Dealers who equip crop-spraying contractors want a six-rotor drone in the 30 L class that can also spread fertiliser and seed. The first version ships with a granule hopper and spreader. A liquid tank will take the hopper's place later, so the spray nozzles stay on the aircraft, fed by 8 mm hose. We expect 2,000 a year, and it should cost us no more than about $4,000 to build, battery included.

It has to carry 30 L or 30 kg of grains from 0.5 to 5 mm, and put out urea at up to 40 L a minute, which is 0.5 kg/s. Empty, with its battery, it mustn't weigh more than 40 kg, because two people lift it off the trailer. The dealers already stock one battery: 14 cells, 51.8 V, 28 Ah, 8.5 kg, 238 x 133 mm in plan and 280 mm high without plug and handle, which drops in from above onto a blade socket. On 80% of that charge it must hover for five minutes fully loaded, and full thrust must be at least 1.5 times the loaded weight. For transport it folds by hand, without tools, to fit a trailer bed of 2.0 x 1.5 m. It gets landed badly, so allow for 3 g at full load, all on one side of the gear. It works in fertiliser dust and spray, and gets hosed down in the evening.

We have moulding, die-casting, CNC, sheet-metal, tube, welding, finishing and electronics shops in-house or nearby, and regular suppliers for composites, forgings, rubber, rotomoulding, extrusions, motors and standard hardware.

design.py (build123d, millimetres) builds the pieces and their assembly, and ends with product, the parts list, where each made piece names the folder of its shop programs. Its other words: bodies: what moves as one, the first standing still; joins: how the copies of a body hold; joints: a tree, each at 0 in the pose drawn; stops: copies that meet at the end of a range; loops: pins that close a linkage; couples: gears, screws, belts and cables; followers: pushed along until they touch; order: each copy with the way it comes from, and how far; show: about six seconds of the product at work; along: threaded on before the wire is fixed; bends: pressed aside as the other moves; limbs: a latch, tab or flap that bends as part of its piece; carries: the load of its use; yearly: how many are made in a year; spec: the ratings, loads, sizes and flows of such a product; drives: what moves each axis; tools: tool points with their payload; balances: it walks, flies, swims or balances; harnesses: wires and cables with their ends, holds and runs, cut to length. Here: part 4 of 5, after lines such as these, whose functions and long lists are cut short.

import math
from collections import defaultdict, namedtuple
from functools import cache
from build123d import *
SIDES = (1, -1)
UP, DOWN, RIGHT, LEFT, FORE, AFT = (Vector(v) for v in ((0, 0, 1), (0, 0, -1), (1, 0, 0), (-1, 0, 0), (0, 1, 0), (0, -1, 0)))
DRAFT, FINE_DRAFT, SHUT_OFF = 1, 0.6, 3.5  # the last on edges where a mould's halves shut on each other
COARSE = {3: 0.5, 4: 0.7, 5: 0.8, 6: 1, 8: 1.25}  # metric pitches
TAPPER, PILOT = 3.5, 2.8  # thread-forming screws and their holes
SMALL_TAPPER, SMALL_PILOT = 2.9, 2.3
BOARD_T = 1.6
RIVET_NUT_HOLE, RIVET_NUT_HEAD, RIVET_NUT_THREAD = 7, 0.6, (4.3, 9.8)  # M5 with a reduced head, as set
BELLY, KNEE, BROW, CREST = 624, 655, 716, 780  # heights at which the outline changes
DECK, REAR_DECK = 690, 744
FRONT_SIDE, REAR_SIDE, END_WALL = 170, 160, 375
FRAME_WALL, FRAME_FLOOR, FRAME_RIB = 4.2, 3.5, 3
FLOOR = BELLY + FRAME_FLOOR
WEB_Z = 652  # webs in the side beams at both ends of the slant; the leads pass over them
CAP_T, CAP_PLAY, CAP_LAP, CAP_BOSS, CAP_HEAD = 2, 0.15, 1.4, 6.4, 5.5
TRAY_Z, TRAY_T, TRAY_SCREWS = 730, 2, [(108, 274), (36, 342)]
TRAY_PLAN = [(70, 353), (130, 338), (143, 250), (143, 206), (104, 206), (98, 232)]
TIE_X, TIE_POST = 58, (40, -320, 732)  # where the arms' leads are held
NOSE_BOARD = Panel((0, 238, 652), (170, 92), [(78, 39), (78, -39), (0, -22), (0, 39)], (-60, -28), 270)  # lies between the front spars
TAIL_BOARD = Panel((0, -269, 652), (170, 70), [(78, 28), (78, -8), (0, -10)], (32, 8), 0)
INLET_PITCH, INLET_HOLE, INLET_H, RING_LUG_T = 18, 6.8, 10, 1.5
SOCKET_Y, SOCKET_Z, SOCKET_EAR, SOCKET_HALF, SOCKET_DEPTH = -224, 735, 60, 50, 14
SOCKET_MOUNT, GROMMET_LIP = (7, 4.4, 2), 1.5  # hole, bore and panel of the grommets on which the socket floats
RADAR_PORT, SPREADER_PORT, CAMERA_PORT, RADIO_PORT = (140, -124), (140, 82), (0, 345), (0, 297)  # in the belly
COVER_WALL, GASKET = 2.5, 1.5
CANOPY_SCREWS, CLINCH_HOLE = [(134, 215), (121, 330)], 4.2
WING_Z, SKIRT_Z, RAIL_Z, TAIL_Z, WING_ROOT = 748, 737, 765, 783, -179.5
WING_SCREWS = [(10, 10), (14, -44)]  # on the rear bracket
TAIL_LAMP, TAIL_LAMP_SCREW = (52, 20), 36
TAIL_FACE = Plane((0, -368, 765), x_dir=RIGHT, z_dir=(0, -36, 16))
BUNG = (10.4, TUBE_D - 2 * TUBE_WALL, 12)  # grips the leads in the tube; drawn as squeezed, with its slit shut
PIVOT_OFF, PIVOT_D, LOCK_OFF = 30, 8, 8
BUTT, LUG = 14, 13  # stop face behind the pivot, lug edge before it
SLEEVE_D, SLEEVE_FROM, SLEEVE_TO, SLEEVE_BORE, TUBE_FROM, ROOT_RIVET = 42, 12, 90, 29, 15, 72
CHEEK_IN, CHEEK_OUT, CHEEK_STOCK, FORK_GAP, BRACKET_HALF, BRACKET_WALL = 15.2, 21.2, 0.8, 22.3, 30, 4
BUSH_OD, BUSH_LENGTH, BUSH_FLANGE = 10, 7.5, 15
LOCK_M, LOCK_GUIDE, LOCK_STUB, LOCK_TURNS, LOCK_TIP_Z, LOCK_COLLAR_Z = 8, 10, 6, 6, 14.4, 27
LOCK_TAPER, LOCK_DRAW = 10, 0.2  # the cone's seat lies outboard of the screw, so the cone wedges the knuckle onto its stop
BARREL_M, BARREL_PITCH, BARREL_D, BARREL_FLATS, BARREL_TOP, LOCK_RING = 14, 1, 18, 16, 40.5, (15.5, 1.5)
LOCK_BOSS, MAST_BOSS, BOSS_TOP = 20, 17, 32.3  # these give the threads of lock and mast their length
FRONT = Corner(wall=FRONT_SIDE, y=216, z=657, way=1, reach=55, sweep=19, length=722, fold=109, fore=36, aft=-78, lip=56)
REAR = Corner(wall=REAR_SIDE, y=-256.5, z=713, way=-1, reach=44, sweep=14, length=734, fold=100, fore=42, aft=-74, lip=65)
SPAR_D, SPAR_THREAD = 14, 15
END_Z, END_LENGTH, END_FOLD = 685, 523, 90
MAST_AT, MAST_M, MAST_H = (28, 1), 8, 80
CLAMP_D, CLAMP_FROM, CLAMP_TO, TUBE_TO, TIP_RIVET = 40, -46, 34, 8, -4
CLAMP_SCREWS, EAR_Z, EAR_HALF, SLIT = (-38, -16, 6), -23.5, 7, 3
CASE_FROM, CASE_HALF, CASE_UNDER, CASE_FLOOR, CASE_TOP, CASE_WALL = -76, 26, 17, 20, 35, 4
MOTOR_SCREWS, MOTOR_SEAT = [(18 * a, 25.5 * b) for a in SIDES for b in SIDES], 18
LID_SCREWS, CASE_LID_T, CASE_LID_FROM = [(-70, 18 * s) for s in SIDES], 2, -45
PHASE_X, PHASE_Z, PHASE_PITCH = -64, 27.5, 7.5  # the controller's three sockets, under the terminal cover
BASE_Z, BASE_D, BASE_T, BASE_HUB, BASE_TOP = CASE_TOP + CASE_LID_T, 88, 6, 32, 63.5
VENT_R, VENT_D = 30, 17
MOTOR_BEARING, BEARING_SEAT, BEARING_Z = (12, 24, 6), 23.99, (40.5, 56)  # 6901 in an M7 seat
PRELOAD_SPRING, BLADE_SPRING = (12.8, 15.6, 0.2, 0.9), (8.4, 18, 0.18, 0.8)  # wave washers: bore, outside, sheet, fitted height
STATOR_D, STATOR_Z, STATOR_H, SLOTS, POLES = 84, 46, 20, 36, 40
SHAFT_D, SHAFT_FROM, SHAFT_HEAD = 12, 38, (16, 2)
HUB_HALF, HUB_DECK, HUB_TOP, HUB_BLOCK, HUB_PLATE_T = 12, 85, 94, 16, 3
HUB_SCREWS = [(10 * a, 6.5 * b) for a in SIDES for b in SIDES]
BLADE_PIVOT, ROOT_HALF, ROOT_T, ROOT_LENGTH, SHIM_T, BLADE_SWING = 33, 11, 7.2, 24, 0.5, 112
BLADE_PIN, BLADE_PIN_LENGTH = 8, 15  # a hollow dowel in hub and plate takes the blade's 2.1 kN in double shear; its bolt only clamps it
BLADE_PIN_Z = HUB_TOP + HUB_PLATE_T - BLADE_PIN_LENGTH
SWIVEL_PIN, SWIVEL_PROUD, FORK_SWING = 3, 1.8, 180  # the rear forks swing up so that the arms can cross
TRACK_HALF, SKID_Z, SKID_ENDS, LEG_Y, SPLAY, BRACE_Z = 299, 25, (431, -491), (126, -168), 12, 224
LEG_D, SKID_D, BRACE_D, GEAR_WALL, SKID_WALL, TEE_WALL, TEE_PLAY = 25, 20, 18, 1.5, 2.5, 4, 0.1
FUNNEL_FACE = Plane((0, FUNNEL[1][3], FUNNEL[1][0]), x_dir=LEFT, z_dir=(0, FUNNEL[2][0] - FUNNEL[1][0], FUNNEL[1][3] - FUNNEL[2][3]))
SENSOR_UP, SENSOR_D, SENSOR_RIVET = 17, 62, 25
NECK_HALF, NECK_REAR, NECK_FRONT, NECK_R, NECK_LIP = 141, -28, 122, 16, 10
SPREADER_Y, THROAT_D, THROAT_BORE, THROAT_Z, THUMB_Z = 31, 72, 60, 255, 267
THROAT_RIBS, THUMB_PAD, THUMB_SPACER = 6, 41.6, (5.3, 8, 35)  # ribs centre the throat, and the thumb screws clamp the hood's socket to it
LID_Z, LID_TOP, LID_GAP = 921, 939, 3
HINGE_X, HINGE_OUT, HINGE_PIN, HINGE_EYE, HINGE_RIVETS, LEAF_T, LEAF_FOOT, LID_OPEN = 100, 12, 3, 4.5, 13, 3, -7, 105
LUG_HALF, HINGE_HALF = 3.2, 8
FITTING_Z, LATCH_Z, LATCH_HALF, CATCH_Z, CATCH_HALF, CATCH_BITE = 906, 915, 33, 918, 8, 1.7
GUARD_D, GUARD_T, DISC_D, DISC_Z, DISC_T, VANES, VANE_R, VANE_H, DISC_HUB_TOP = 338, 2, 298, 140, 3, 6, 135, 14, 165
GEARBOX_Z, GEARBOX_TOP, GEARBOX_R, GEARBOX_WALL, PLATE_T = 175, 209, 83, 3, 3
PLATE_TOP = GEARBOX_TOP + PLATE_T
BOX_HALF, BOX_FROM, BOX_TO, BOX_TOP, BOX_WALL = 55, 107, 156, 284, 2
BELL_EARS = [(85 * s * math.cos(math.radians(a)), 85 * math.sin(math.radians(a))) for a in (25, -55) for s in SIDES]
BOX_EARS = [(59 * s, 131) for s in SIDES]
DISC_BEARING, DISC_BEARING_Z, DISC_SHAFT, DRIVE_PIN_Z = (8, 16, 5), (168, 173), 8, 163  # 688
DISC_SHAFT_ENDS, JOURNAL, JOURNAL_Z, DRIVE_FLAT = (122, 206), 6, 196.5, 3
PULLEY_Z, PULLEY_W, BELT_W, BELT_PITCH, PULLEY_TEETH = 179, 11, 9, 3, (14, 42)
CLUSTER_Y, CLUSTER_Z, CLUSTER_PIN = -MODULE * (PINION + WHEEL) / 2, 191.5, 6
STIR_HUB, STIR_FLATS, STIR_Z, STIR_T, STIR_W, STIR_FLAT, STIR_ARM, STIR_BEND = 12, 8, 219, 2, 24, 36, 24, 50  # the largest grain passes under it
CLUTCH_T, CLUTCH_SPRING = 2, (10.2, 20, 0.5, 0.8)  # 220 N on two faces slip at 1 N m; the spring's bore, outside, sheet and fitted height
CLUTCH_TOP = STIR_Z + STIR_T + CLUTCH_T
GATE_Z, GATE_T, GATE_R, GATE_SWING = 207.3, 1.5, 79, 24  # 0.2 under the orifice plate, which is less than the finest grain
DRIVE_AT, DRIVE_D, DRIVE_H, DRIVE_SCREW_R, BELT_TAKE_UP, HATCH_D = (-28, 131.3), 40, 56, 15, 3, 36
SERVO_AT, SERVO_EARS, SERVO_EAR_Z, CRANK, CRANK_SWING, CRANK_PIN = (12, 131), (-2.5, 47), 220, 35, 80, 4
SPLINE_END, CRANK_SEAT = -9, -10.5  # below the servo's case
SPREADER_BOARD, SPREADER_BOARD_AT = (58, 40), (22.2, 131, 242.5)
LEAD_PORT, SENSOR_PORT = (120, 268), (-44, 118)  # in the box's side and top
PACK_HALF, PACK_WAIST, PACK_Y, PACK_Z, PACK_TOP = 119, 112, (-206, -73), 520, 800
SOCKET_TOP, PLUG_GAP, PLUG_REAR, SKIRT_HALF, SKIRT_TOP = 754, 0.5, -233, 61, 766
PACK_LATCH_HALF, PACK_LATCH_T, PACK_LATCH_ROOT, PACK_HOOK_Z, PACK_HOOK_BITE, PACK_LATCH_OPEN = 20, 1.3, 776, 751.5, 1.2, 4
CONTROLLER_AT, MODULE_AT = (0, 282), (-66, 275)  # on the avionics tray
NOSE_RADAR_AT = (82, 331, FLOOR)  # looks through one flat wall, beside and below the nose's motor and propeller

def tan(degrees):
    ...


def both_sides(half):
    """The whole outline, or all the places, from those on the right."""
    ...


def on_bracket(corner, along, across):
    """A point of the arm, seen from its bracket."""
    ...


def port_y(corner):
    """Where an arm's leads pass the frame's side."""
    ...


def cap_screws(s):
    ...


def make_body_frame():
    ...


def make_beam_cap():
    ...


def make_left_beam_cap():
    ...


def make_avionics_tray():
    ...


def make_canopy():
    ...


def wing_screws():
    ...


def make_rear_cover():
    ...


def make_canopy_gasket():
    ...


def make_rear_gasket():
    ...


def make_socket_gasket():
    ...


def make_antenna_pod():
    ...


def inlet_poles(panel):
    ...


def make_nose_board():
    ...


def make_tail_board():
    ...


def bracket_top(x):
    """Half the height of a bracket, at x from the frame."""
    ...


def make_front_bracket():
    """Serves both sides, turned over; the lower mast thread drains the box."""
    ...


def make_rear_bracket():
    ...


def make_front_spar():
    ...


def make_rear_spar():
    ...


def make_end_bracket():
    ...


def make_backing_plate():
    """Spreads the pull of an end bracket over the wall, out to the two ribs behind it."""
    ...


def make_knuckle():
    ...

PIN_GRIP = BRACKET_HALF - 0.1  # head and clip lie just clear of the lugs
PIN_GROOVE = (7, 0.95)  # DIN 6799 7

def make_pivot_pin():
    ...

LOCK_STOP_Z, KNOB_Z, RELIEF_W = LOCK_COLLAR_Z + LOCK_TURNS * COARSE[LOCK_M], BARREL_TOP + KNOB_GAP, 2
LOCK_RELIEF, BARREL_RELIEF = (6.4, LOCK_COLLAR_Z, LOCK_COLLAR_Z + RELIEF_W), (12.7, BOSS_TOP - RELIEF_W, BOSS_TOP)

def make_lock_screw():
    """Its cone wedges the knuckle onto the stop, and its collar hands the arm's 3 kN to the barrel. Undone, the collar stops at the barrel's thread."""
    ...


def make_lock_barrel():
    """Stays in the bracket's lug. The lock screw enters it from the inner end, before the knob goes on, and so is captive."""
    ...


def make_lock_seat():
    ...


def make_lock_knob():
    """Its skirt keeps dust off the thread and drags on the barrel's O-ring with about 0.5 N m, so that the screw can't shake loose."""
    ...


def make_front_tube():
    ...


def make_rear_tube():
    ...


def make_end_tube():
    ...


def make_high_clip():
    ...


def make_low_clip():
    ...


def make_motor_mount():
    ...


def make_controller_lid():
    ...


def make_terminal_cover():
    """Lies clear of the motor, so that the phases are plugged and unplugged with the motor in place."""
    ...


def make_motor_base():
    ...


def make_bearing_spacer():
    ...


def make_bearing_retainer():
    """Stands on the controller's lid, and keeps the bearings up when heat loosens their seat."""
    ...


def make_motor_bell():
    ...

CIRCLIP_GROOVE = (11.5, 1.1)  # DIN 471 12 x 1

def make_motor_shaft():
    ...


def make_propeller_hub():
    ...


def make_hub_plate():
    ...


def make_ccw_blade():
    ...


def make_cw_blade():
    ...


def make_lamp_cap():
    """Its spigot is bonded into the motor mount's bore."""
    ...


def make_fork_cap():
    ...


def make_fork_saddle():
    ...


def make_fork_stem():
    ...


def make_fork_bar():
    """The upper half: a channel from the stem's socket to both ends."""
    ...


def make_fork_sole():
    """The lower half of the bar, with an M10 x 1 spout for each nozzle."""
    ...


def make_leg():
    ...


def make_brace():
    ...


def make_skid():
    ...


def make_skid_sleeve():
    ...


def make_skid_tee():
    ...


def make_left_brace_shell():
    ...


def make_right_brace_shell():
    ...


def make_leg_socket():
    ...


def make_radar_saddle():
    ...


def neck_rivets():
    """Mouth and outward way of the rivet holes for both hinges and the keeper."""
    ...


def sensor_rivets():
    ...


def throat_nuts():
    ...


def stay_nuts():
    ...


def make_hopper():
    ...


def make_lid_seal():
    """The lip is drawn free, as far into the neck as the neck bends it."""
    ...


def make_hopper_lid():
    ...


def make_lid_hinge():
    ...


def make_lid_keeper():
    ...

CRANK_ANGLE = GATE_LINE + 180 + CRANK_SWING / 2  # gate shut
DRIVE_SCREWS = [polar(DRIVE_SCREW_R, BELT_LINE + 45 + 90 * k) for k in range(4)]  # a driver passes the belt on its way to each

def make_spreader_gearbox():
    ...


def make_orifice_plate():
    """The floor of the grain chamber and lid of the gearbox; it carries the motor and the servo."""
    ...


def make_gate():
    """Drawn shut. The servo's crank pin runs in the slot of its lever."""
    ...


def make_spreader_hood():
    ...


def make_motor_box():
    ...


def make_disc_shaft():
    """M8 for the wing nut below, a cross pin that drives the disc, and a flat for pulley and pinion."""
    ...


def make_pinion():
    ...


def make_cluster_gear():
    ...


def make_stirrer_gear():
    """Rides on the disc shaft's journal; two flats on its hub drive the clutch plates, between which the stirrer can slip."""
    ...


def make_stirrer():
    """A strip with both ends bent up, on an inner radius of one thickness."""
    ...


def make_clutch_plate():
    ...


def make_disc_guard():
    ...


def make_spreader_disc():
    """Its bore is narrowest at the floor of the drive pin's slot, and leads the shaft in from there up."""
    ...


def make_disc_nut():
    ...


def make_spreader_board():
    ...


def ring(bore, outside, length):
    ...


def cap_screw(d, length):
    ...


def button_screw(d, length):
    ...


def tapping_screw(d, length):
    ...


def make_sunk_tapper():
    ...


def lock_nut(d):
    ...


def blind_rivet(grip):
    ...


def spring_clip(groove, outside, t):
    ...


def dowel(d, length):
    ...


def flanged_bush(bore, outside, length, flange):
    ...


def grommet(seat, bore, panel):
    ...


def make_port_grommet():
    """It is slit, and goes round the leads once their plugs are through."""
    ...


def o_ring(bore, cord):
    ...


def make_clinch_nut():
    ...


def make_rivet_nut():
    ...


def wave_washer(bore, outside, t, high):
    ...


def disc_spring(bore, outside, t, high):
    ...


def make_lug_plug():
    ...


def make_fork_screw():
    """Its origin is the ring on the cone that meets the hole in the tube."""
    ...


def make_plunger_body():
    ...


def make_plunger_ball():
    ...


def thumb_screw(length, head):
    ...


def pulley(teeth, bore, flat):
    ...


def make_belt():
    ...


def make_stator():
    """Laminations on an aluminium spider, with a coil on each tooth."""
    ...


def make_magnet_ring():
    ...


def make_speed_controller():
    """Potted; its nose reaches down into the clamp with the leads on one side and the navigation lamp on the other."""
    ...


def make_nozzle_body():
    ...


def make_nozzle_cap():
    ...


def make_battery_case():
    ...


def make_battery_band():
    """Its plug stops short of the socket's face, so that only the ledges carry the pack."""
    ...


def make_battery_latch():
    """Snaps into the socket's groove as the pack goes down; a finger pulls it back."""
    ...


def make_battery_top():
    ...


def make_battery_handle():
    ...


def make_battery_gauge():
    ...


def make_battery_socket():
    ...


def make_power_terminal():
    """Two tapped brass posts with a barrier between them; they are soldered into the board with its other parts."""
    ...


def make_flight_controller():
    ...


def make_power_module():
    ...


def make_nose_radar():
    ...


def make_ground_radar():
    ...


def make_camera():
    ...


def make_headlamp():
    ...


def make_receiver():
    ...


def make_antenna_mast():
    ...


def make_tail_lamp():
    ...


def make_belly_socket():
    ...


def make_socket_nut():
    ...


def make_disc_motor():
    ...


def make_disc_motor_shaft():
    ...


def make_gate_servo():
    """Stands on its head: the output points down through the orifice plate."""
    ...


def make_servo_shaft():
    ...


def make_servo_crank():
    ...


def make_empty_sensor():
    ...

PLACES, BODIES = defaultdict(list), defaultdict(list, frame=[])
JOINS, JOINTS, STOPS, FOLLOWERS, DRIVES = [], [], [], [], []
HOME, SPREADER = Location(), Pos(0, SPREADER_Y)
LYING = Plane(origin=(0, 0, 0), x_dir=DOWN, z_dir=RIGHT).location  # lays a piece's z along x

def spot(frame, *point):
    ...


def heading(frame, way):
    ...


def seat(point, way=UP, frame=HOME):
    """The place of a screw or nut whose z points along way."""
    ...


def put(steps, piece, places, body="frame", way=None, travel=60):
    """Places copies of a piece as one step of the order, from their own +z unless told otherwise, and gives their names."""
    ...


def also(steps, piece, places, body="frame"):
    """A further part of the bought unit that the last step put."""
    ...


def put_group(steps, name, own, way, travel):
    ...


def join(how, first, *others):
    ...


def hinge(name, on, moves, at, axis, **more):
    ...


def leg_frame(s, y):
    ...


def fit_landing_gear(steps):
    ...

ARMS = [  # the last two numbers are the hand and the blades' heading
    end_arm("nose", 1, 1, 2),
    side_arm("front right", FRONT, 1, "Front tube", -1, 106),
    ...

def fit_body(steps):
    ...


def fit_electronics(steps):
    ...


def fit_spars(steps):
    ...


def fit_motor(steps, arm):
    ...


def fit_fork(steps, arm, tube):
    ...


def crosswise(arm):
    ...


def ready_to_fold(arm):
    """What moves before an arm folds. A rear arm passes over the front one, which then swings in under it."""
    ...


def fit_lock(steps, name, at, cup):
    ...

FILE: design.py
def fit_arm(steps, arm):
    body, out, root, at, own, unit = f"{arm.name} arm", heading(arm.root, RIGHT), arm.root, arm.motor, [], []
    upright = root * Rot(180 * (heading(root, UP).Z < -0.5), 0, 0)  # on the side arms, pin heads lie on top and locks underneath
    pivot, axis = spot(root, 0, -PIVOT_OFF), heading(upright, UP)
    knuckle = put(own, "Knuckle", root, body)
    for s in SIDES:
        join("press", knuckle, put(own, "Pivot bush", seat((0, -PIVOT_OFF, s * CHEEK_OUT), UP * s, root), body))
    cup = put(own, "Lock seat", seat(spot(root, LOCK_DRAW, LOCK_OFF), -axis), body)
    tube = put(own, arm.tube, root * LYING, body, out, 90)
    join("press", knuckle, cup)
    join("glue", knuckle, tube)
    mount = put(unit, "Motor mount", at, body)
    join("glue", mount, put(unit, "Speed controller", at, body), put(unit, "Lamp cap", at * Pos(CLAMP_TO, 0) * LYING, body))
    put(unit, "Controller lid", at * Pos(0, 0, CASE_TOP), body)
    fit_motor(unit, arm)
    put(unit, "Motor screw", [seat((x, y, MOTOR_SEAT), DOWN, at) for x, y in MOTOR_SCREWS], body)
    put(unit, "Terminal cover", at * Pos(0, 0, CASE_TOP), body, -out, 40)
    put(unit, "Screw M3x8", [at * Pos(x, y, BASE_Z) for x, y in LID_SCREWS], body)
    put_group(own, f"{arm.name} propulsion unit", unit, out, 100)
    join("press", tube, put(own, "Cable bung", root * Pos(TUBE_FROM, 0) * LYING, body, -out, 50))
    put(own, "Screw M4x14", [seat((x, EAR_HALF, EAR_Z), FORE, at) for x in CLAMP_SCREWS], body)
    join("clamp", tube, mount)
    for s in SIDES:
        for frame, x in ((root, ROOT_RIVET), (at, TIP_RIVET)):
            join("stake", tube, put(own, "Arm rivet", seat((x, s * SLEEVE_D / 2, 0), FORE * s, frame), body))  # a blind rivet
    if arm.corner:
        fit_fork(own, arm, tube)
    put_group(steps, body, own, out, 60)
    put(steps, "Pivot pin", seat(pivot, axis), travel=70)
    put(steps, "Pin clip", Plane(pivot - axis * (PIN_GRIP + 0.02), x_dir=-out, z_dir=-axis).location, way=out, travel=15)
    screw = fit_lock(steps, f"{arm.name} lock", seat(spot(root, 0, LOCK_OFF), -axis), cup)
    bracket = f"{arm.tube.split()[0]} bracket-{1 + (arm.side < 0)}"
    hinge(f"{arm.name} fold", "frame", body, pivot, heading(root, DOWN), range=[0, arm.fold], holds_by=[screw, cup], after=ready_to_fold(arm))
    STOPS.append({"joint": f"{arm.name} fold", "at": 0, "between": [knuckle, bracket]})


def fit_covers(steps):
    for s in SIDES:
        for at, out in (((0, s * END_WALL, END_Z), FORE * s), *(((s * corner.wall, port_y(corner), corner.z), RIGHT * s) for corner in (FRONT, REAR))):
            put(steps, "Port grommet", seat(at, out), way=-out, travel=12)
    for s, piece in zip(SIDES, ("Beam cap", "Left beam cap")):
        join("glue", "Body frame-1", put(steps, piece, Pos(0, 0, DECK - CAP_T)))  # polyurethane sealant
        put(steps, "Sunk tapper", [Pos(x, y, DECK - 0.1) for x, y in cap_screws(s)])
    own = []
    tray = put(own, "Avionics tray", Pos(0, 0, TRAY_Z))
    join("press", tray, *put(own, "Clinch nut", [seat((x, y, TRAY_Z), DOWN) for x, y in both_sides(CANOPY_SCREWS)]))
    put_group(steps, "tray", own, UP, 60)
    put(steps, "Short tapper", [Pos(x, y, TRAY_Z + TRAY_T) for x, y in both_sides(TRAY_SCREWS)])
    for piece, at in (("Flight controller", CONTROLLER_AT), ("Power module", MODULE_AT)):
        join("glue", tray, put(steps, piece, Pos(*at, TRAY_Z + TRAY_T)))  # on foam tape, which peels off
    put(steps, "Antenna mast", [Pos(s * (FRONT.wall + MAST_AT[0]), FRONT.y + MAST_AT[1], FRONT.z + BOSS_TOP) for s in SIDES])
    join("glue", "Body frame-1", put(steps, "Canopy gasket", HOME), put(steps, "Rear gasket", HOME))
    join("glue", "Battery socket-1", put(steps, "Socket gasket", HOME))
    put(steps, "Canopy", HOME, travel=120)
    put(steps, "Cover screw", [Pos(x, y, TRAY_Z + TRAY_T + COVER_WALL) for x, y in both_sides(CANOPY_SCREWS)], travel=90)
    own = []
    put(own, "Rear cover", HOME)
    put(own, "Tail lamp", TAIL_FACE.location, way=-TAIL_FACE.z_dir, travel=30)
    put(own, "Cover screw", [TAIL_FACE.location * Pos(s * TAIL_LAMP_SCREW, 0) for s in SIDES])
    put_group(steps, "tail cover", own, UP, 100)
    put(steps, "Screw M3x10", [Pos(x, y, WING_Z) for x, y in wing_screws()])


def fit_hopper(steps):
    own, lid_steps = [], []
    hopper = put(own, "Hopper", HOME)
    leaves = put(own, "Lid hinge", [Plane((s * HINGE_X, NECK_REAR, FITTING_Z), x_dir=RIGHT, z_dir=AFT).location for s in SIDES])
    keeper = put(own, "Lid keeper", Plane((0, NECK_FRONT, FITTING_Z), x_dir=LEFT, z_dir=FORE).location)
    put(own, "Empty sensor", FUNNEL_FACE.location * Pos(0, SENSOR_UP))
    for at, out in neck_rivets() + sensor_rivets():
        join("stake", hopper, put(own, "Hopper rivet", seat(Vector(at) + out * LEAF_T, out)))  # a blind rivet
    for at, out in throat_nuts() + stay_nuts():
        join("stake", hopper, put(own, "Rivet nut", seat(at, out), travel=20))
    lid = put(lid_steps, "Hopper lid", HOME, "lid")
    join("glue", lid, put(lid_steps, "Lid seal", HOME, "lid", DOWN))
    put_group(own, "lid", lid_steps, UP, 40)
    for s, leaf_ in zip(SIDES, leaves):
        join("press", leaf_, put(own, "Hinge pin", seat((s * (HINGE_X - HINGE_HALF), NECK_REAR - HINGE_OUT, LID_Z), RIGHT * s)))
    put_group(steps, "hopper", own, UP, 600)
    put(steps, "Hopper screw", [seat(at + out * RIVET_NUT_HEAD, out) for at, out in stay_nuts()], travel=30)
    hinge("lid", "frame", "lid", (0, NECK_REAR - HINGE_OUT, LID_Z), RIGHT, range=[0, LID_OPEN], holds_by=[lid, keeper], after={"latch": 8})
    STOPS.append({"joint": "lid", "at": LID_OPEN, "between": [lid, leaves[0]]})


def fit_spreader(steps):
    at, own, top = SPREADER, [], []
    gearbox, inners = put(own, "Spreader gearbox", at), []
    for z in DISC_BEARING_Z:
        join("press", gearbox, put(own, "Disc bearing", at * Pos(0, 0, z)))
        inners.append(also(own, "Disc bearing inner", at * Pos(0, 0, z), "disc"))
    shaft = put(own, "Disc shaft", at, "disc", travel=100)
    join("press", shaft, *inners, put(own, "Disc pulley", at * Pos(0, 0, PULLEY_Z), "disc"), put(own, "Pinion", at, "disc"), put(own, "Drive pin", seat((-7, 0, DRIVE_PIN_Z), RIGHT, at), "disc"))
    join("press", gearbox, put(own, "Cluster pin", at * Pos(0, CLUSTER_Y, GEARBOX_Z + GEARBOX_WALL)))
    put(own, "Belt", at)
    own[-1]["in_place"] = "wound"  # it is laid on the disc's pulley, and later hooked over the motor's through the hatch
    put(own, "Cluster gear", at * Pos(0, CLUSTER_Y), "cluster")
    put(own, "Stirrer gear", at, "stirrer")
    plate, motor, servo = put(top, "Orifice plate", at * Pos(0, 0, GEARBOX_TOP)), at * Pos(*DRIVE_AT, PLATE_TOP), at * Pos(*SERVO_AT, PLATE_TOP)
    join("press", plate, put(top, "Stirrer bush", at * Pos(0, 0, PLATE_TOP)))
    put(top, "Disc motor", motor)
    spindle = also(top, "Disc motor shaft", motor, "disc motor")
    put(top, "Cover screw", [seat((x, y, -PLATE_T), DOWN, motor) for x, y in DRIVE_SCREWS])
    join("press", spindle, put(top, "Motor pulley", at * Pos(*DRIVE_AT, PULLEY_Z), "disc motor", DOWN))
    posts = lambda z: [at * Pos(x, SERVO_AT[1], z) for x in SERVO_EARS]
    put(top, "Servo spacer", posts(PLATE_TOP))
    put(top, "Gate servo", servo)
    output = also(top, "Servo shaft", servo * Rot(0, 0, CRANK_ANGLE), "gate crank")
    put(top, "Board spacer", posts(SERVO_EAR_Z + 2.5))
    put(top, "Spreader board", at * Pos(*SPREADER_BOARD_AT))
    put(top, "Servo screw", posts(SPREADER_BOARD_AT[2] + BOARD_T))
    put(top, "Gate", at * Pos(0, 0, GATE_Z), "gate", DOWN)
    put(top, "Servo crank", servo * Rot(0, 0, CRANK_ANGLE), "gate crank", DOWN)
    put(top, "Cover screw", seat((0, 0, CRANK_SEAT), DOWN, servo), "gate crank")
    put_group(own, "spreader deck", top, UP, 50)
    put(own, "Clutch plate", at * Pos(0, 0, STIR_Z - CLUTCH_T), "stirrer")
    stirrer = put(own, "Stirrer", at * Pos(0, 0, STIR_Z), "stirrer blade")
    lining = put(own, "Clutch plate", at * Pos(0, 0, STIR_Z + STIR_T), "stirrer")
    for piece, z in (("Clutch spring", 0), ("Stirrer washer", CLUTCH_SPRING[3]), ("Long tapper", CLUTCH_SPRING[3] + 1)):
        put(own, piece, at * Pos(0, 0, CLUTCH_TOP + z), "stirrer")
    put(own, "Spreader hood", at)
    put(own, "Motor box", at, travel=80)
    put(own, "Box grommet", seat((BOX_HALF - (LEAD_PORT[1] - PLATE_TOP) * tan(FINE_DRAFT), *LEAD_PORT), RIGHT, at))
    put(own, "Sensor grommet", at * Pos(*SENSOR_PORT, BOX_TOP))
    put(own, "Long tapper", [at * Pos(x, y, PLATE_TOP + 3) for x, y in BELL_EARS + BOX_EARS], travel=80)
    put(own, "Disc guard", at * Pos(0, 0, GEARBOX_Z - GUARD_T), way=DOWN)
    put(own, "Long tapper", [seat((x, y, GEARBOX_Z - GUARD_T), DOWN, at) for x, y in BELL_EARS])
    put(own, "Spreader disc", at, "disc", DOWN)
    put(own, "Disc nut", at, "disc", DOWN)
    put_group(steps, "spreader", own, DOWN, 90)
    for s in SIDES:
        for piece, x in (("Thumb spacer", THUMB_PAD), ("Thumb screw", THUMB_PAD + THUMB_SPACER[2])):
            put(steps, piece, seat((s * x, 0, THUMB_Z), RIGHT * s, at))
    hinge("disc", "frame", "disc", spot(at, 0, 0, DISC_BEARING_Z[1]), DOWN)  # this way round, the drag tightens the disc nut
    hinge("disc motor", "frame", "disc motor", motor.position, DOWN)
    hinge("cluster", "frame", "cluster", spot(at, 0, CLUSTER_Y, JOURNAL_Z), DOWN)
    hinge("stirrer", "frame", "stirrer", spot(at, 0, 0, GEARBOX_TOP), DOWN)
    hinge("stirrer clutch", "stirrer", "stirrer blade", spot(at, 0, 0, STIR_Z), DOWN, holds_by=[lining, stirrer])
    hinge("gate servo", "frame", "gate crank", servo.position, DOWN, range=[0, CRANK_SWING])
    hinge("gate", "frame", "gate", spot(at, 0, 0, GATE_Z), UP)
    DRIVES.append({"joint": "disc", "by": ["Disc motor-1", spindle], "rated": 1.1, "peak": 2.2, "speed": 1200 * 6})  # 40 L of urea a minute, 0.5 kg/s, take 0.95 N m at 1000 rpm
    DRIVES.append({"joint": "gate servo", "by": ["Gate servo-1", output], "rated": 0.4, "peak": 1.1, "speed": 400})


def fit_propeller(steps, arm):
    rotor, at = f"{arm.name} rotor", Pos(arm.motor.position) * Rot(0, 0, arm.blades)
    hub, pivots = put(steps, "Propeller hub", at, rotor), [at * Rot(0, 0, turn) * Pos(BLADE_PIVOT, 0, HUB_DECK) for turn in (0, 180)]
    join("press", hub, *put(steps, "Blade pin", [pivot * Pos(0, 0, BLADE_PIN_Z - HUB_DECK) for pivot in pivots], rotor))
    shims = put(steps, "Blade washer", pivots, rotor)
    for k, pivot in enumerate(pivots):
        name = f"{arm.name} blade {k + 1}"
        wing = put(steps, "CCW blade" if arm.hand > 0 else "CW blade", pivot * Pos(0, 0, SHIM_T + ROOT_T / 2), name)
        hinge(name, rotor, name, spot(pivot, 0, 0, SHIM_T + ROOT_T / 2), UP, range=[-BLADE_SWING, BLADE_SWING], holds_by=[shims[k], wing])
        STOPS.extend({"joint": name, "at": s * BLADE_SWING, "between": [wing, hub]} for s in SIDES)
    put(steps, "Blade shim", [pivot * Pos(0, 0, SHIM_T + ROOT_T) for pivot in pivots], rotor)
    put(steps, "Blade spring", [pivot * Pos(0, 0, 2 * SHIM_T + ROOT_T) for pivot in pivots], rotor)
    put(steps, "Hub plate", at * Pos(0, 0, HUB_TOP), rotor)
    put(steps, "Blade bolt", [pivot * Pos(0, 0, HUB_TOP + HUB_PLATE_T - HUB_DECK) for pivot in pivots], rotor)
    put(steps, "Hub screw", [at * Pos(x, y, HUB_TOP + HUB_PLATE_T) for x, y in HUB_SCREWS], rotor)


def fit_battery(steps):
    put(steps, "Battery case", HOME, "battery", travel=300)
    for part, under in (("band", "case"), ("top", "band"), ("handle", "top"), ("gauge", "top")):  # one sealed unit, whose parts its maker has joined
        join("glue", f"Battery {under}-1", also(steps, f"Battery {part}", HOME, "battery"))
    latch = also(steps, "Battery latch", HOME, "battery latch")
    JOINTS.append({"name": "battery", "type": "slide", "on": "frame", "moves": "battery", "at": (0, sum(PACK_Y) / 2, DECK), "axis": UP, "range": [0, 600], "comes_out": True,
                   "holds_by": "hand", "after": {"battery latch": PACK_LATCH_OPEN}})
    hinge("battery latch", "battery", "battery latch", (0, PLUG_REAR, PACK_LATCH_ROOT + 4), LEFT, range=[0, PACK_LATCH_OPEN], flexes=latch)


UNLOCKED = LOCK_TURNS * 360
PARKED = -55  # a rear rotor turns from crosswise, to clear the canopy and its raised fork
ARMS_AS_FITTED = [*ARMS[4:], *ARMS[:4]]  # the tail arm comes last, as its leads hang over its neighbours' plugs
ORDER = []
fit_landing_gear(ORDER)
fit_body(ORDER)
fit_electronics(ORDER)
fit_spars(ORDER)
for each in ARMS_AS_FITTED:
    fit_arm(ORDER, each)
fit_covers(ORDER)
fit_hopper(ORDER)
fit_spreader(ORDER)
for each in ARMS:
    fit_propeller(ORDER, each)
fit_battery(ORDER)


def copies(piece, shape):
    return [place * shape for place in PLACES[piece]]


# FCU     fused 1 A on the nose board: the power module alone, which gives the flight controller 5 V, 0.6 A
# +12V    0.7 A from a fused converter on the nose board: receiver and camera; AUX, 12 V 0.45 A from a second one: both radars and the status lamp
# SPREAD  fused 4 A: belly socket - spreader lead - spreader board - disc motor (driver built in); +5V, 3 A from that board, by way of +18V, for gate servo (2 A stalled) and level sensor
# Each rotor is driven sensorless, on three phase leads, by the controller under it, which takes its throttle on a PWM wire of its own.
# The CAN bus brings data only, from controllers, battery and radars, and works the lamp; at 250 kbit/s it bears its stubs. A serial pair takes telemetry to and from the radio.
HARNESSES, ARM_AMPS = [], 39
SERVO_AMPS, DISC_AMPS, SPREADER_AMPS = 2, 3.5, 3.75  # the gate's servo stalled, the disc's motor at full power on an empty battery, and the whole spreader with both
CAN = [("GND", "black", 0.3), ("CANH", "yellow", 0.05), ("CANL", "green", 0.05)]
POWERED_CAN = [*CAN, ("AUX", "red", 0.3)]
THROTTLES = [(f"PWM{n}", colour, 0.01) for n, colour in enumerate(("white", "grey", "blue", "violet", "brown", "orange"), 1)]
RADIO_SIGNALS = [("SBUS", "grey", 0.01), ("UPLINK", "violet", 0.01), ("DOWNLINK", "brown", 0.01)]
SPREADER_SIGNALS = [("DISC", "white", 0.01), ("GATE", "orange", 0.01), ("EMPTY", "blue", 0.01)]
SPREADER_CORES = [("GND", "black", SPREADER_AMPS), ("SPREAD", "red", SPREADER_AMPS), *SPREADER_SIGNALS]
ON_TRAY, DUCT_X, DUCT_Z = TRAY_Z + TRAY_T, (143, 148), 657


def poles(plus, amps):
    return [("GND", "black", amps), (plus, "red", amps)]


def header(board, ref, **more):
    return {"board": f"{board} board-1", "ref": ref, **more}


def terminal(on, by, at, out, row, **more):
    return {"on": on, "by": by, "at": Vector(at), "out": out, "row": row, **more}


def wires(first, second, cores, size, shift=0, pins=None):
    return [[net, f"{first}.{pins[k] if pins else k + 1}", f"{second}.{k + 1 + shift}", f"{size} {colour} silicone", amps] for k, (net, colour, amps) in enumerate(cores)]


def lead(name, after, a, b, way, cores, size, cover=None, pins=None, **holds):
    """A harness of one run, pin to pin unless the pins of its first end are given."""
    HARNESSES.append({"name": name, "after": after, "ends": {"a": a, "b": b}, "holds": holds, "runs": [{"via": ["a", *way, "b"], **({"cover": cover} if cover else {})}],
                      "wires": wires("a", "b", cores, size, pins=pins)})


def cable(name, after, a, b, way, cores, mm2, d, **holds):
    """A harness of one jacketed cable, pin to pin."""
    rows = [[net, str(pin), str(pin), colour, amps] for pin, (net, colour, amps) in enumerate(cores, 1)]
    HARNESSES.append({"name": name, "after": after, "ends": {"a": a, "b": b}, "holds": holds, "runs": [["a", *way, "b"]],
                      "cables": [{"kind": f"{len(cores)}x{mm2} PUR cable", "d": d, "from": "a", "to": "b", "cores": rows}]})


def duct(s, length, lift=0):
    """The way through a side beam, from the rear; length is what follows the tape in its middle."""
    over_webs = [(s * x, y, WEB_Z + 16) for x, y in ((139, -205), (141, -156), (146, -100), (145, -54))]
    return [*over_webs, "tape", length, *((s * DUCT_X[0], y, DUCT_Z + lift) for y in (110, 175))]


def in_duct(s, d):
    return {"by": "tape", "on": "Body frame-1", "at": (s * DUCT_X[1], 35, FLOOR + d / 2), "along": FORE}


def wire_arm(arm, n):
    """Its plugs drop through the open tube as the propulsion unit goes on. The slack for the fold lies in the body, between the breakout and the bung."""
    s, fore, at, controller = arm.side, arm.motor.position.Y > 0, arm.motor, f"Speed controller-{n}"
    board, socket = "Nose" if fore else "Tail", 3 - s * bool(arm.corner)
    if arm.corner is FRONT:
        split = {"tie": "Avionics tray-1", "at": (s * TIE_X, TRAY_PLAN[-1][1] + 1.5, TRAY_Z - 5.2), "along": RIGHT * s, "after": "@tray"}
        lengths, slack = (61, 100, 270, 735), [(s * 98, 228, 712), (s * 90, 213, 680), (s * 112, 202, 648)]
    elif arm.corner is REAR:
        split = {"tie": "Body frame-1", "at": (s * TIE_POST[0], TIE_POST[1] + 12.4, TIE_POST[2] - 20), "along": UP, "after": "@tray"}
        lengths, slack = (32, 60, 290, 750), [(s * 62, -302, 733), (s * 88, -300, 695), (s * 108, -272, 668), (s * 134, -250, 692)]
    else:
        split = {"at": (0, s * 290, 712), "along": FORE * s}
        lengths, slack = (52, 75, 185, 530) if fore else (44, 70, 185, 530), [(0, s * 318, 680), (0, s * 338, 652), (0, s * 358, 675)]
    pins = {str(k + 1): spot(at, 11, y, z) for k, (y, z) in enumerate(((-2.8, 2), (2.8, 2), *((1.6 * (k - 1.5), -2.5) for k in range(4))))}
    hung = {"after": f"@{arm.name} lock"}
    HARNESSES.append({
        "name": f"{arm.name.capitalize()} arm", "after": f"@{arm.name} propulsion unit",
        "ends": {"power": header(board, f"J{socket}", keyed="by length", **hung), "bus": header(board, f"J{socket + 3}", keyed="by length", **hung),
                 "unit": terminal(controller, "lead", spot(at, 11, 0, 0), heading(at, LEFT), heading(at, FORE), pins=pins)},
        "holds": {"split": hung | split, "bung": {"by": f"Cable bung-{n}", "at": spot(arm.root, TUBE_FROM + BUNG[2] / 2, 0), "along": heading(arm.root, RIGHT)}},
        "runs": [["power", lengths[0], "split"], {"via": ["bus", lengths[1], "split"], "cover": "twisted"},
                 {"via": ["split", lengths[2], *slack, spot(arm.root, -BUTT, 0), "bung", lengths[3], "unit"], "cover": "braid"}],
        "wires": [*wires("power", "unit", poles("VBAT", ARM_AMPS), "AWG10"), *wires("bus", "unit", [*CAN, THROTTLES[ARMS.index(arm)]], "AWG26", 2)]})
    phases = {str(k + 1): spot(at, -VENT_R, 5.4 * (k - 1), STATOR_Z - 2) for k in range(3)}
    lead(f"{arm.name.capitalize()} phases", f"@{arm.name} motor", terminal(controller, "bullet", spot(at, PHASE_X, 0, PHASE_Z), heading(at, RIGHT), heading(at, FORE), pitch=PHASE_PITCH, mm2=6, amps=60),  # 4 mm gold bullets
         terminal(f"Stator-{n}", "lead", phases["2"], DOWN, heading(at, FORE), pins=phases), [30], [(f"{phase}{n}", colour, 41) for phase, colour in zip("UVW", ("blue", "yellow", "orange"))], "AWG10", "bonded")


def lugs(n, panel, out):
    poles_at = {str(k + 1): Vector(panel.at) + (x, y, BOARD_T + INLET_H) for k, (x, y) in enumerate(inlet_poles(panel))}
    return terminal(f"Power terminal-{n}", "ring M6", (poles_at["1"] + poles_at["2"]) / 2, out, UP, pins=poles_at)


def wire_body():
    laid, tail = "@battery socket", lambda x, **more: terminal("Battery socket-1", "lead", (x, SOCKET_Y, SOCKET_Z - 13), DOWN, RIGHT, **more)
    lead("Tail feeder", laid, tail(TAIL_BOARD.inlet[0], pitch=14), lugs(2, TAIL_BOARD, (FORE + UP).normalized()), [61], poles("VBAT", 3 * ARM_AMPS), "AWG4")
    lead("Nose feeder", laid, tail(-28, pitch=14), lugs(1, NOSE_BOARD, LEFT), [440, (-60, -243, 680), (-110, -236, 666), *duct(-1, 240)], poles("VBAT", 3 * ARM_AMPS + 4), "AWG4", tape=in_duct(-1, 18))
    lead("Battery data", laid, tail(0), header("Tail", "J11"), [70], CAN[1:], "AWG26", "twisted")
    cable("Trunk", laid, header("Tail", "J8"), header("Nose", "J8"), [365, (95, -240, 675), *duct(1, 275, -8), (125, 204, 660), (90, 202, 680)],
         [*POWERED_CAN, *THROTTLES[2:5]], 0.14, 4.7, tape=in_duct(1, 4.8))
    cable("Spreader feed", laid, terminal("Spreader socket-1", "lead", (*SPREADER_PORT, BELLY + 9), UP, RIGHT), header("Nose", "J13"),
         [235, (140, 120, 665), (140, 175, 668), (122, 208, 676), (85, 214, 684)], SPREADER_CORES, 0.34, 5.6)
    lead("Receiver lead", laid, terminal("Receiver-1", "lead", (9, RADIO_PORT[1], BELLY), UP, RIGHT), header("Nose", "J12"), [120, (10, 295, 675), (16, 286, 690), (28, 272, 686)],
         [*poles("+12V", 0.7), *RADIO_SIGNALS], "AWG24", "twisted")
    lead("Obstacle radar lead", laid, header("Nose", "J11"), terminal("Nose radar-1", "JST GH 4", Vector(NOSE_RADAR_AT) + (-18, 0, 38), UP, RIGHT), [125, (78, 268, 690), (78, 300, 696)], POWERED_CAN, "AWG26", "twisted")
    lead("Camera lead", "Receiver-1", terminal("Camera-1", "lead", (*CAMERA_PORT, BELLY), UP, RIGHT), terminal("Receiver-1", "JST GH 3", (-9, RADIO_PORT[1], BELLY), UP, RIGHT),
         [65, (-7, 320, 640)], [("GND", "black", 0.35), ("VIDEO", "yellow", 0.01), ("+12V", "red", 0.35)], "AWG26", "twisted")
    lead("Lamp lead", "Rear gasket-1", header("Tail", "J10"), terminal("Tail lamp-1", "JST GH 4", TAIL_FACE.from_local_coords((-20, 0, -12)), -TAIL_FACE.z_dir, RIGHT),
         [185, (-66, -312, 690), (-58, -330, 722), (-24, -326, 740)], POWERED_CAN, "AWG26", "twisted")


def wire_tray():
    (_, y), (x, module_y), last, controller = CONTROLLER_AT, MODULE_AT, "Power module-1", "Flight controller-1"
    lead("Controller bus", "@battery socket", header("Nose", "J9"), terminal(controller, "JST GH 9", (26, y - 16, ON_TRAY + 11), RIGHT, FORE, after=last), [110, (58, 265, 725)],
         [*CAN, *RADIO_SIGNALS, *SPREADER_SIGNALS], "AWG26", "twisted")
    lead("Throttles", "@battery socket", header("Nose", "J14"), terminal(controller, "JST GH 7", (26, y, ON_TRAY + 11), RIGHT, FORE, after=last), [110, (58, 279, 725)], [CAN[0], *THROTTLES], "AWG26", "twisted")
    lead("Module supply", last, header("Nose", "J10"), terminal("Power module-1", "lead", (x, module_y + 27, ON_TRAY + 7), FORE, RIGHT), [115, (x, 300, 705), (x, 320, TRAY_Z)], poles("FCU", 0.1), "AWG20")
    lead("Controller supply", last, terminal("Power module-1", "lead", (x + 17, module_y - 16, ON_TRAY + 7), RIGHT, FORE), terminal(controller, "JST GH 3", (-26, y + 14, ON_TRAY + 11), LEFT, FORE),
         [50], [*poles("+5V", 0.6), ("SENSE", "white", 0.01)], "AWG26")
    for n, s in enumerate(SIDES, 1):
        foot = (s * (FRONT.wall + MAST_AT[0]), FRONT.y + MAST_AT[1], FRONT.z + BOSS_TOP - MAST_M)
        HARNESSES.append({"name": f"Aerial lead {n}", "after": f"Antenna mast-{n}",
                          "ends": {"a": terminal(f"Antenna mast-{n}", "lead", foot, DOWN, RIGHT), "b": terminal(controller, "SMA", (s * 12, y - 36, ON_TRAY + 11), AFT, RIGHT, fitted_in_place=True, keyed="by side")},
                          "runs": [["a", 250, (s * 171, port_y(FRONT) + 3.5, FRONT.z + 3.5), (s * 145, 212, 672), (s * 110, 216, 700), (s * 50, 200, 715), "b"]], "cables": [{"kind": "coax", "d": 1.8, "from": "a", "to": "b", "amps": 0.03}]})


def on_leg(n, y, run, x, across, **more):
    frame = leg_frame(1, y)
    return {"tie": f"Leg-{n}", "at": spot(frame, x, across, run), "along": heading(frame, UP), **more}


def wire_underside():
    front, rear = LEG_Y
    beside, axis, hung = LEG_D / 2 + 2.6, Vector(0, SPREADER_Y), "Thumb screw-2"
    cable("Terrain radar lead", "@battery socket", terminal("Ground radar-1", "lead", (52, rear + 12, BRACE_Z - 20), RIGHT, FORE), header("Tail", "J9", fitted_in_place=True),
         [95, "brace", 180, (222, rear + 24, 240), "knee", 190, "hip", 400, (*RADAR_PORT, BELLY - 15), (*RADAR_PORT, BELLY + 15), (136, -170, 672), (138, -215, 676), (95, -262, 690)],
         POWERED_CAN, 0.14, 3.9, brace={"tie": "Brace-2", "at": (140, rear + BRACE_D / 2 + 2.4, BRACE_Z), "along": RIGHT}, knee=on_leg(2, rear, 300, 0, beside), hip=on_leg(2, rear, 480, 0, beside))
    lead("Spreader lead", "Spreader hood-1", header("Spreader", "J1", fitted_in_place=True), terminal("Spreader socket-1", "M8 5", (*SPREADER_PORT, BELLY - 10), DOWN, RIGHT, after=hung),
         [34, "grommet", 112, "brace", 145, (226, front, 244), "knee", 168, "hip", 150], SPREADER_CORES, "AWG22", "sleeve",
         grommet={"by": "Box grommet-1", "at": axis + (BOX_HALF - 1.6, *LEAD_PORT), "along": RIGHT},
         brace={"tie": "Brace-1", "at": (150, front, BRACE_Z + BRACE_D / 2 + 2.7), "along": RIGHT, "after": hung},
         knee=on_leg(1, front, 285, -beside, 0, after=hung), hip=on_leg(1, front, 450, -beside, 0, after=hung))
    lead("Disc motor lead", "Servo screw-2", terminal("Disc motor-1", "lead", axis + (DRIVE_AT[0] + 10, DRIVE_AT[1], PLATE_TOP + DRIVE_H), UP, FORE), header("Spreader", "J2"), [44], SPREADER_CORES[:3], "AWG22")
    lead("Servo lead", "Servo screw-2", terminal("Gate servo-1", "lead", axis + (SERVO_AT[0] - 4, SERVO_AT[1] - 10, 230), AFT, UP), header("Spreader", "J3"),
         [65, axis + (-12, 113, 243), axis + (-7, 115, 260)], [*poles("+5V", SERVO_AMPS), SPREADER_SIGNALS[1]], "AWG22")
    lead("Sensor lead", "Spreader hood-1", terminal("Empty sensor-1", "M8 3", FUNNEL_FACE.from_local_coords((0, SENSOR_UP + 35, 10)), FUNNEL_FACE.y_dir, RIGHT, after=hung), header("Spreader", "J4", fitted_in_place=True),
         [285, (-24, 156, 472), (-46, 160, 400), "grommet", 70], [*poles("+5V", 0.01), SPREADER_SIGNALS[2]], "AWG26", "sleeve", pins=(3, 1, 4),
         grommet={"by": "Sensor grommet-1", "at": axis + (*SENSOR_PORT, BOX_TOP - 1), "along": DOWN})


for number, each in enumerate(ARMS_AS_FITTED, 1):
    wire_arm(each, number)
wire_body()
wire_tray()
wire_underside()


if __name__ == "__main__":
    assembly = Compound(children=[
        *copies("Body frame", make_body_frame()),  # Body frame
        *copies("Beam cap", make_beam_cap()),  # Beam cap
        *copies("Left beam cap", make_left_beam_cap()),  # Left beam cap
        *copies("Avionics tray", make_avionics_tray()),  # Avionics tray
        *copies("Canopy", make_canopy()),  # Canopy

        *copies("Rear cover", make_rear_cover()),  # Rear cover
        *copies("Antenna pod", make_antenna_pod()),  # Antenna pod
        *copies("Nose board", make_nose_board()),  # Nose board
        *copies("Tail board", make_tail_board()),  # Tail board
        *copies("Front bracket", make_front_bracket()),  # Front bracket
        *copies("Rear bracket", make_rear_bracket()),  # Rear bracket
        *copies("End bracket", make_end_bracket()),  # End bracket
        *copies("Backing plate", make_backing_plate()),  # Backing plate
        *copies("Front spar", make_front_spar()),  # Front spar
        *copies("Rear spar", make_rear_spar()),  # Rear spar
        *copies("Knuckle", make_knuckle()),  # Knuckle
        *copies("Pivot pin", make_pivot_pin()),  # Pivot pin
        *copies("Lock screw", make_lock_screw()),  # Lock screw
        *copies("Lock barrel", make_lock_barrel()),  # Lock barrel
        *copies("Lock seat", make_lock_seat()),  # Lock seat
        *copies("Lock knob", make_lock_knob()),  # Lock knob
        *copies("Front tube", make_front_tube()),  # Front tube
        *copies("Rear tube", make_rear_tube()),  # Rear tube
        *copies("End tube", make_end_tube()),  # End tube
        *copies("High clip", make_high_clip()),  # High clip
        *copies("Low clip", make_low_clip()),  # Low clip
        *copies("Motor mount", make_motor_mount()),  # Motor mount
        *copies("Controller lid", make_controller_lid()),  # Controller lid
        *copies("Terminal cover", make_terminal_cover()),  # Terminal cover
        *copies("Motor base", make_motor_base()),  # Motor base
        *copies("Bearing spacer", make_bearing_spacer()),  # Bearing spacer
        *copies("Bearing retainer", make_bearing_retainer()),  # Bearing retainer
        *copies("Motor bell", make_motor_bell()),  # Motor bell
        *copies("Motor shaft", make_motor_shaft()),  # Motor shaft
        *copies("Propeller hub", make_propeller_hub()),  # Propeller hub
        *copies("Hub plate", make_hub_plate()),  # Hub plate
        *copies("CCW blade", make_ccw_blade()),  # CCW blade
        *copies("CW blade", make_cw_blade()),  # CW blade
        *copies("Lamp cap", make_lamp_cap()),  # Lamp cap
        *copies("Fork cap", make_fork_cap()),  # Fork cap
        *copies("Fork saddle", make_fork_saddle()),  # Fork saddle
        *copies("Fork stem", make_fork_stem()),  # Fork stem
        *copies("Fork bar", make_fork_bar()),  # Fork bar
        *copies("Fork sole", make_fork_sole()),  # Fork sole
        *copies("Leg", make_leg()),  # Leg
        *copies("Brace", make_brace()),  # Brace
        *copies("Skid", make_skid()),  # Skid
        *copies("Skid sleeve", make_skid_sleeve()),  # Skid sleeve
        *copies("Skid tee", make_skid_tee()),  # Skid tee
        *copies("Left brace shell", make_left_brace_shell()),  # Left brace shell
        *copies("Right brace shell", make_right_brace_shell()),  # Right brace shell
        *copies("Leg socket", make_leg_socket()),  # Leg socket
        *copies("Radar saddle", make_radar_saddle()),  # Radar saddle
        *copies("Hopper", make_hopper()),  # Hopper
        *copies("Lid seal", make_lid_seal()),  # Lid seal
        *copies("Hopper lid", make_hopper_lid()),  # Hopper lid
        *copies("Lid hinge", make_lid_hinge()),  # Lid hinge
        *copies("Lid keeper", make_lid_keeper()),  # Lid keeper
        *copies("Spreader gearbox", make_spreader_gearbox()),  # Spreader gearbox
        *copies("Orifice plate", make_orifice_plate()),  # Orifice plate
        *copies("Gate", make_gate()),  # Gate
        *copies("Spreader hood", make_spreader_hood()),  # Spreader hood
        *copies("Motor box", make_motor_box()),  # Motor box
        *copies("Disc shaft", make_disc_shaft()),  # Disc shaft
        *copies("Pinion", make_pinion()),  # Pinion
        *copies("Cluster gear", make_cluster_gear()),  # Cluster gear
        *copies("Stirrer gear", make_stirrer_gear()),  # Stirrer gear
        *copies("Stirrer", make_stirrer()),  # Stirrer
        *copies("Clutch plate", make_clutch_plate()),  # Clutch plate
        *copies("Disc guard", make_disc_guard()),  # Disc guard
        *copies("Spreader disc", make_spreader_disc()),  # Spreader disc
        *copies("Disc nut", make_disc_nut()),  # Disc nut
        *copies("Spreader board", make_spreader_board()),  # Spreader board
        *copies("Screw M3x8", cap_screw(3, 8)),  # Screw M3x8
        *copies("Screw M3x10", button_screw(3, 10)),  # Screw M3x10
        *copies("Cover screw", button_screw(3, 8)),  # Cover screw
        *copies("Servo screw", cap_screw(3, 35)),  # Servo screw
        *copies("Screw M4x14", cap_screw(4, 14)),  # Screw M4x14
        *copies("Motor screw", cap_screw(4, 25)),  # Motor screw
        *copies("Hub screw", button_screw(4, 30)),  # Hub screw
        *copies("Tee bolt", button_screw(4, 35)),  # Tee bolt
        *copies("Leg bolt", button_screw(4, 40)),  # Leg bolt
        *copies("Screw M5x12", cap_screw(5, 12)),  # Screw M5x12
        *copies("Screw M5x16", cap_screw(5, 16)),  # Screw M5x16
        *copies("Screw M5x20", cap_screw(5, 20)),  # Screw M5x20
        *copies("Terminal screw", button_screw(6, 10)),  # Terminal screw
        *copies("Nut M4", lock_nut(4)),  # Nut M4
        *copies("Nut M5", lock_nut(5)),  # Nut M5
        *copies("Washer M5", ring(5.3, 10, 1)),  # Washer M5
        *copies("Clinch nut", make_clinch_nut()),  # Clinch nut
        *copies("Rivet nut", make_rivet_nut()),  # Rivet nut
        *copies("Lug plug", make_lug_plug()),  # Lug plug
        *copies("Fork screw", make_fork_screw()),  # Fork screw
        *copies("Plunger body", make_plunger_body()),  # Plunger body
        *copies("Plunger ball", make_plunger_ball()),  # Plunger ball
        *copies("Lock O-ring", o_ring(*LOCK_RING)),  # Lock O-ring
        *copies("Board screw", tapping_screw(SMALL_TAPPER, 9.5)),  # Board screw
        *copies("Short tapper", tapping_screw(TAPPER, 9.5)),  # Short tapper
        *copies("Long tapper", tapping_screw(TAPPER, 13)),  # Long tapper
        *copies("Sunk tapper", make_sunk_tapper()),  # Sunk tapper
        *copies("Arm rivet", blind_rivet(7)),  # Arm rivet
        *copies("Hopper rivet", blind_rivet(6)),  # Hopper rivet
        *copies("Pin clip", spring_clip(PIN_GROOVE[0], 14, 0.9)),  # Pin clip
        *copies("Shaft circlip", spring_clip(CIRCLIP_GROOVE[0], 15.5, 1)),  # Shaft circlip
        *copies("Hinge pin", dowel(HINGE_PIN, 2 * HINGE_HALF)),  # Hinge pin
        *copies("Swivel pin", ring(1.8, SWIVEL_PIN, 10)),  # Swivel pin
        *copies("Drive pin", dowel(3, 14)),  # Drive pin
        *copies("Cluster pin", dowel(CLUSTER_PIN, 28)),  # Cluster pin
        *copies("Pivot bush", flanged_bush(PIVOT_D + 0.03, BUSH_OD, BUSH_LENGTH, BUSH_FLANGE)),  # Pivot bush
        *copies("Stirrer bush", flanged_bush(STIR_HUB + 0.05, STIR_HUB + 2, 9, 20)),  # Stirrer bush
        *copies("Motor bearing", ring(16.4, *MOTOR_BEARING[1:])),  # Motor bearing
        *copies("Motor bearing inner", ring(SHAFT_D, 15.8, MOTOR_BEARING[2])),  # Motor bearing inner
        *copies("Disc bearing", ring(11, *DISC_BEARING[1:])),  # Disc bearing
        *copies("Disc bearing inner", ring(DISC_SHAFT, 10.6, DISC_BEARING[2])),  # Disc bearing inner
        *copies("Blade washer", ring(8.2, 20, SHIM_T)),  # Blade washer
        *copies("Blade shim", ring(8.1, 20, SHIM_T)),  # Blade shim
        *copies("Blade spring", wave_washer(*BLADE_SPRING)),  # Blade spring
        *copies("Blade pin", ring(5.3, BLADE_PIN + 0.02, BLADE_PIN_LENGTH - 0.2)),  # Blade pin
        *copies("Preload spring", wave_washer(*PRELOAD_SPRING)),  # Preload spring
        *copies("Clutch spring", disc_spring(*CLUTCH_SPRING)),  # Clutch spring
        *copies("Stirrer washer", ring(3.7, 14, 1)),  # Stirrer washer
        *copies("Servo spacer", ring(3.2, 6, SERVO_EAR_Z - PLATE_TOP)),  # Servo spacer
        *copies("Board spacer", ring(3.2, 6, 20)),  # Board spacer
        *copies("Blade bolt", button_screw(5, 22)),  # Blade bolt
        *copies("Thumb screw", thumb_screw(50, 11.5)),  # Thumb screw
        *copies("Thumb spacer", ring(*THUMB_SPACER)),  # Thumb spacer
        *copies("Hopper screw", thumb_screw(12, 10)),  # Hopper screw
        *copies("Cable bung", ring(*BUNG)),  # Cable bung
        *copies("Port grommet", make_port_grommet()),  # Port grommet
        *copies("Belly grommet", grommet(8, 4.6, FRAME_FLOOR)),  # Belly grommet
        *copies("Box grommet", grommet(8, 5, BOX_WALL)),  # Box grommet
        *copies("Sensor grommet", grommet(6, 3, BOX_WALL)),  # Sensor grommet
        *copies("Socket grommet", grommet(*SOCKET_MOUNT)),  # Socket grommet
        *copies("Socket ferrule", flanged_bush(3.6, SOCKET_MOUNT[1], 6, 10)),  # Socket ferrule
        *copies("Canopy gasket", make_canopy_gasket()),  # Canopy gasket
        *copies("Rear gasket", make_rear_gasket()),  # Rear gasket
        *copies("Socket gasket", make_socket_gasket()),  # Socket gasket
        *copies("Disc pulley", pulley(PULLEY_TEETH[1], DISC_SHAFT - 0.03, DRIVE_FLAT)),  # Disc pulley
        *copies("Motor pulley", pulley(PULLEY_TEETH[0], 4.97, 2)),  # Motor pulley
        *copies("Belt", make_belt()),  # Belt
        *copies("Stator", make_stator()),  # Stator
        *copies("Magnet ring", make_magnet_ring()),  # Magnet ring
        *copies("Speed controller", make_speed_controller()),  # Speed controller
        *copies("Nozzle body", make_nozzle_body()),  # Nozzle body
        *copies("Nozzle cap", make_nozzle_cap()),  # Nozzle cap
        *copies("Battery case", make_battery_case()),  # Battery case
        *copies("Battery band", make_battery_band()),  # Battery band
        *copies("Battery latch", make_battery_latch()),  # Battery latch
        *copies("Battery top", make_battery_top()),  # Battery top
        *copies("Battery handle", make_battery_handle()),  # Battery handle
        *copies("Battery gauge", make_battery_gauge()),  # Battery gauge
        *copies("Battery socket", make_battery_socket()),  # Battery socket
        *copies("Power terminal", make_power_terminal()),  # Power terminal
        *copies("Flight controller", make_flight_controller()),  # Flight controller
        *copies("Power module", make_power_module()),  # Power module
        *copies("Nose radar", make_nose_radar()),  # Nose radar
        *copies("Ground radar", make_ground_radar()),  # Ground radar
        *copies("Camera", make_camera()),  # Camera
        *copies("Headlamp", make_headlamp()),  # Headlamp
        *copies("Receiver", make_receiver()),  # Receiver
        *copies("Antenna mast", make_antenna_mast()),  # Antenna mast
        *copies("Tail lamp", make_tail_lamp()),  # Tail lamp
        *copies("Spreader socket", make_belly_socket()),  # Spreader socket
        *copies("Socket nut", make_socket_nut()),  # Socket nut
        *copies("Disc motor", make_disc_motor()),  # Disc motor
        *copies("Disc motor shaft", make_disc_motor_shaft()),  # Disc motor shaft
        *copies("Gate servo", make_gate_servo()),  # Gate servo
        *copies("Servo shaft", make_servo_shaft()),  # Servo shaft
        *copies("Servo crank", make_servo_crank()),  # Servo crank
        *copies("Empty sensor", make_empty_sensor()),  # Empty sensor
    ])


# ---------------------------------------------------------------- product
def made(folder, material, finish, **more):
    return {"folder": folder, "material": material, "finish": finish, **more}


def bought(name, finish, grams=None, material=None, **more):
    return {"bought": name, "finish": finish, **({"grams": grams, "material": material} if grams else {}), **more}


def tapped(d, at, way, length, male=False, pitch=None):
    return {"male": male, "d": d, "pitch": pitch or COARSE[d], "from": Vector(at), "to": Vector(at) + way * length}


def through_plates(d, at):
    return [tapped(d, (*at, s * bracket_top(at[0])), DOWN * s, 5) for s in SIDES]


def through_bosses(d, at, pitch=None):
    return [tapped(d, (*at, s * BOSS_TOP), DOWN * s, min(d, BOSS_TOP - FORK_GAP), pitch=pitch) for s in SIDES]


def spar_threads(half):
    return [tapped(5, UP * s * half, DOWN * s, SPAR_THREAD) for s in SIDES]


NYLON, ACETAL, DIE_CAST, BAR, SHEET, STAINLESS = "PA6-GF30", "acetal (POM)", "aluminium A380", "aluminium 6061-T6", "aluminium 5052-H32", "stainless steel 303"
BLACK, CHARCOAL, GREY, WHITE, RED = "#1b1b1c plastic", "#2c2c2e plastic", "#a2a4a6 plastic", "#dcdcdc plastic", "#d21f24 plastic"
PAINTED, ANODISED = "#202022 paint", "#1d1d1f anodised"
MOTOR_SET = "frameless outrunner motor, stator 84 x 20, 36 slots, 40 poles, 115 rpm/V, 52 V 2600 W, 4400 W for 10 s"
BATTERY = "smart lithium polymer battery 14S 51.8 V 28 Ah, with protection board, thermistors, fuse, power switch, CAN and latch"
NOZZLE = "flat-fan spray nozzle 110-015 with diaphragm check valve, FKM seals and bayonet cap, M10 x 1"
CAMERA = "camera 720p, 120 degrees, with two lamps, 12 V 4 W, IP67"
DISC_MOTOR = "brushless motor 40 x 56 with built-in speed-holding driver, 52 V 140 W, 3600 rpm"
SERVO = f"hobby servo, low profile, metal gears, 5 V, 1.1 N m, {SERVO_AMPS} A stalled"
PLUNGER = "ball plunger M8 x 16, slot, spring-loaded, 15 to 30 N"
SPIN = lambda turns: {f"{arm.name} rotor": 360 * turns + crosswise(arm) for arm in ARMS}
FOLD = lambda *corners: {f"{arm.name} fold": arm.fold for arm in ARMS if arm.corner in corners}

product = {
    "name": "30 L agricultural hexacopter with spreader",
    "yearly": 2000,
    "pieces": {
        "Body frame": made("body_frame", NYLON, BLACK),
        "Beam cap": made("beam_cap", SHEET, ANODISED),
        "Left beam cap": made("left_beam_cap", SHEET, ANODISED),
        "Avionics tray": made("avionics_tray", SHEET, "aluminium"),
        "Canopy": made("canopy", "PC-ABS", RED),
        "Rear cover": made("rear_cover", "PC-ABS", RED),
        "Antenna pod": made("antenna_pod", "ASA", BLACK),
        "Nose board": made("nose_board", "FR4", "green"),
        "Tail board": made("tail_board", "FR4", "green"),
        "Front bracket": made("front_bracket", DIE_CAST, PAINTED, threads=[*through_bosses(BARREL_M, on_bracket(FRONT, 0, LOCK_OFF), BARREL_PITCH), *through_bosses(MAST_M, MAST_AT)]),
        "Rear bracket": made("rear_bracket", DIE_CAST, PAINTED, threads=[*through_bosses(BARREL_M, on_bracket(REAR, 0, LOCK_OFF), BARREL_PITCH), *(t for p in WING_SCREWS for t in through_plates(3, p))]),
        "End bracket": made("end_bracket", DIE_CAST, PAINTED, threads=through_bosses(BARREL_M, (0, LOCK_OFF), BARREL_PITCH)),
        "Backing plate": made("backing_plate", SHEET, "aluminium"),
        "Front spar": made("front_spar", BAR, ANODISED, threads=spar_threads(FRONT_SIDE)),
        "Rear spar": made("rear_spar", BAR, ANODISED, threads=spar_threads(REAR_SIDE)),
        "Knuckle": made("knuckle", DIE_CAST, PAINTED),
        "Pivot pin": made("pivot_pin", "stainless steel 420", "stainless steel"),
        "Lock screw": made("lock_screw", "stainless steel 420", "stainless steel", threads=[tapped(LOCK_M, (0, 0, KNOB_Z), DOWN, KNOB_Z - LOCK_RELIEF[2], male=True)]),
        "Lock barrel": made("lock_barrel", STAINLESS, "stainless steel", threads=[tapped(BARREL_M, (0, 0, FORK_GAP), UP, BARREL_RELIEF[1] - FORK_GAP, male=True, pitch=BARREL_PITCH),
                                                                                  tapped(LOCK_M, (0, 0, BARREL_TOP), DOWN, BARREL_TOP - LOCK_STOP_Z)]),
        "Lock seat": made("lock_seat", STAINLESS, "stainless steel"),
        "Lock knob": made("lock_knob", NYLON, BLACK),
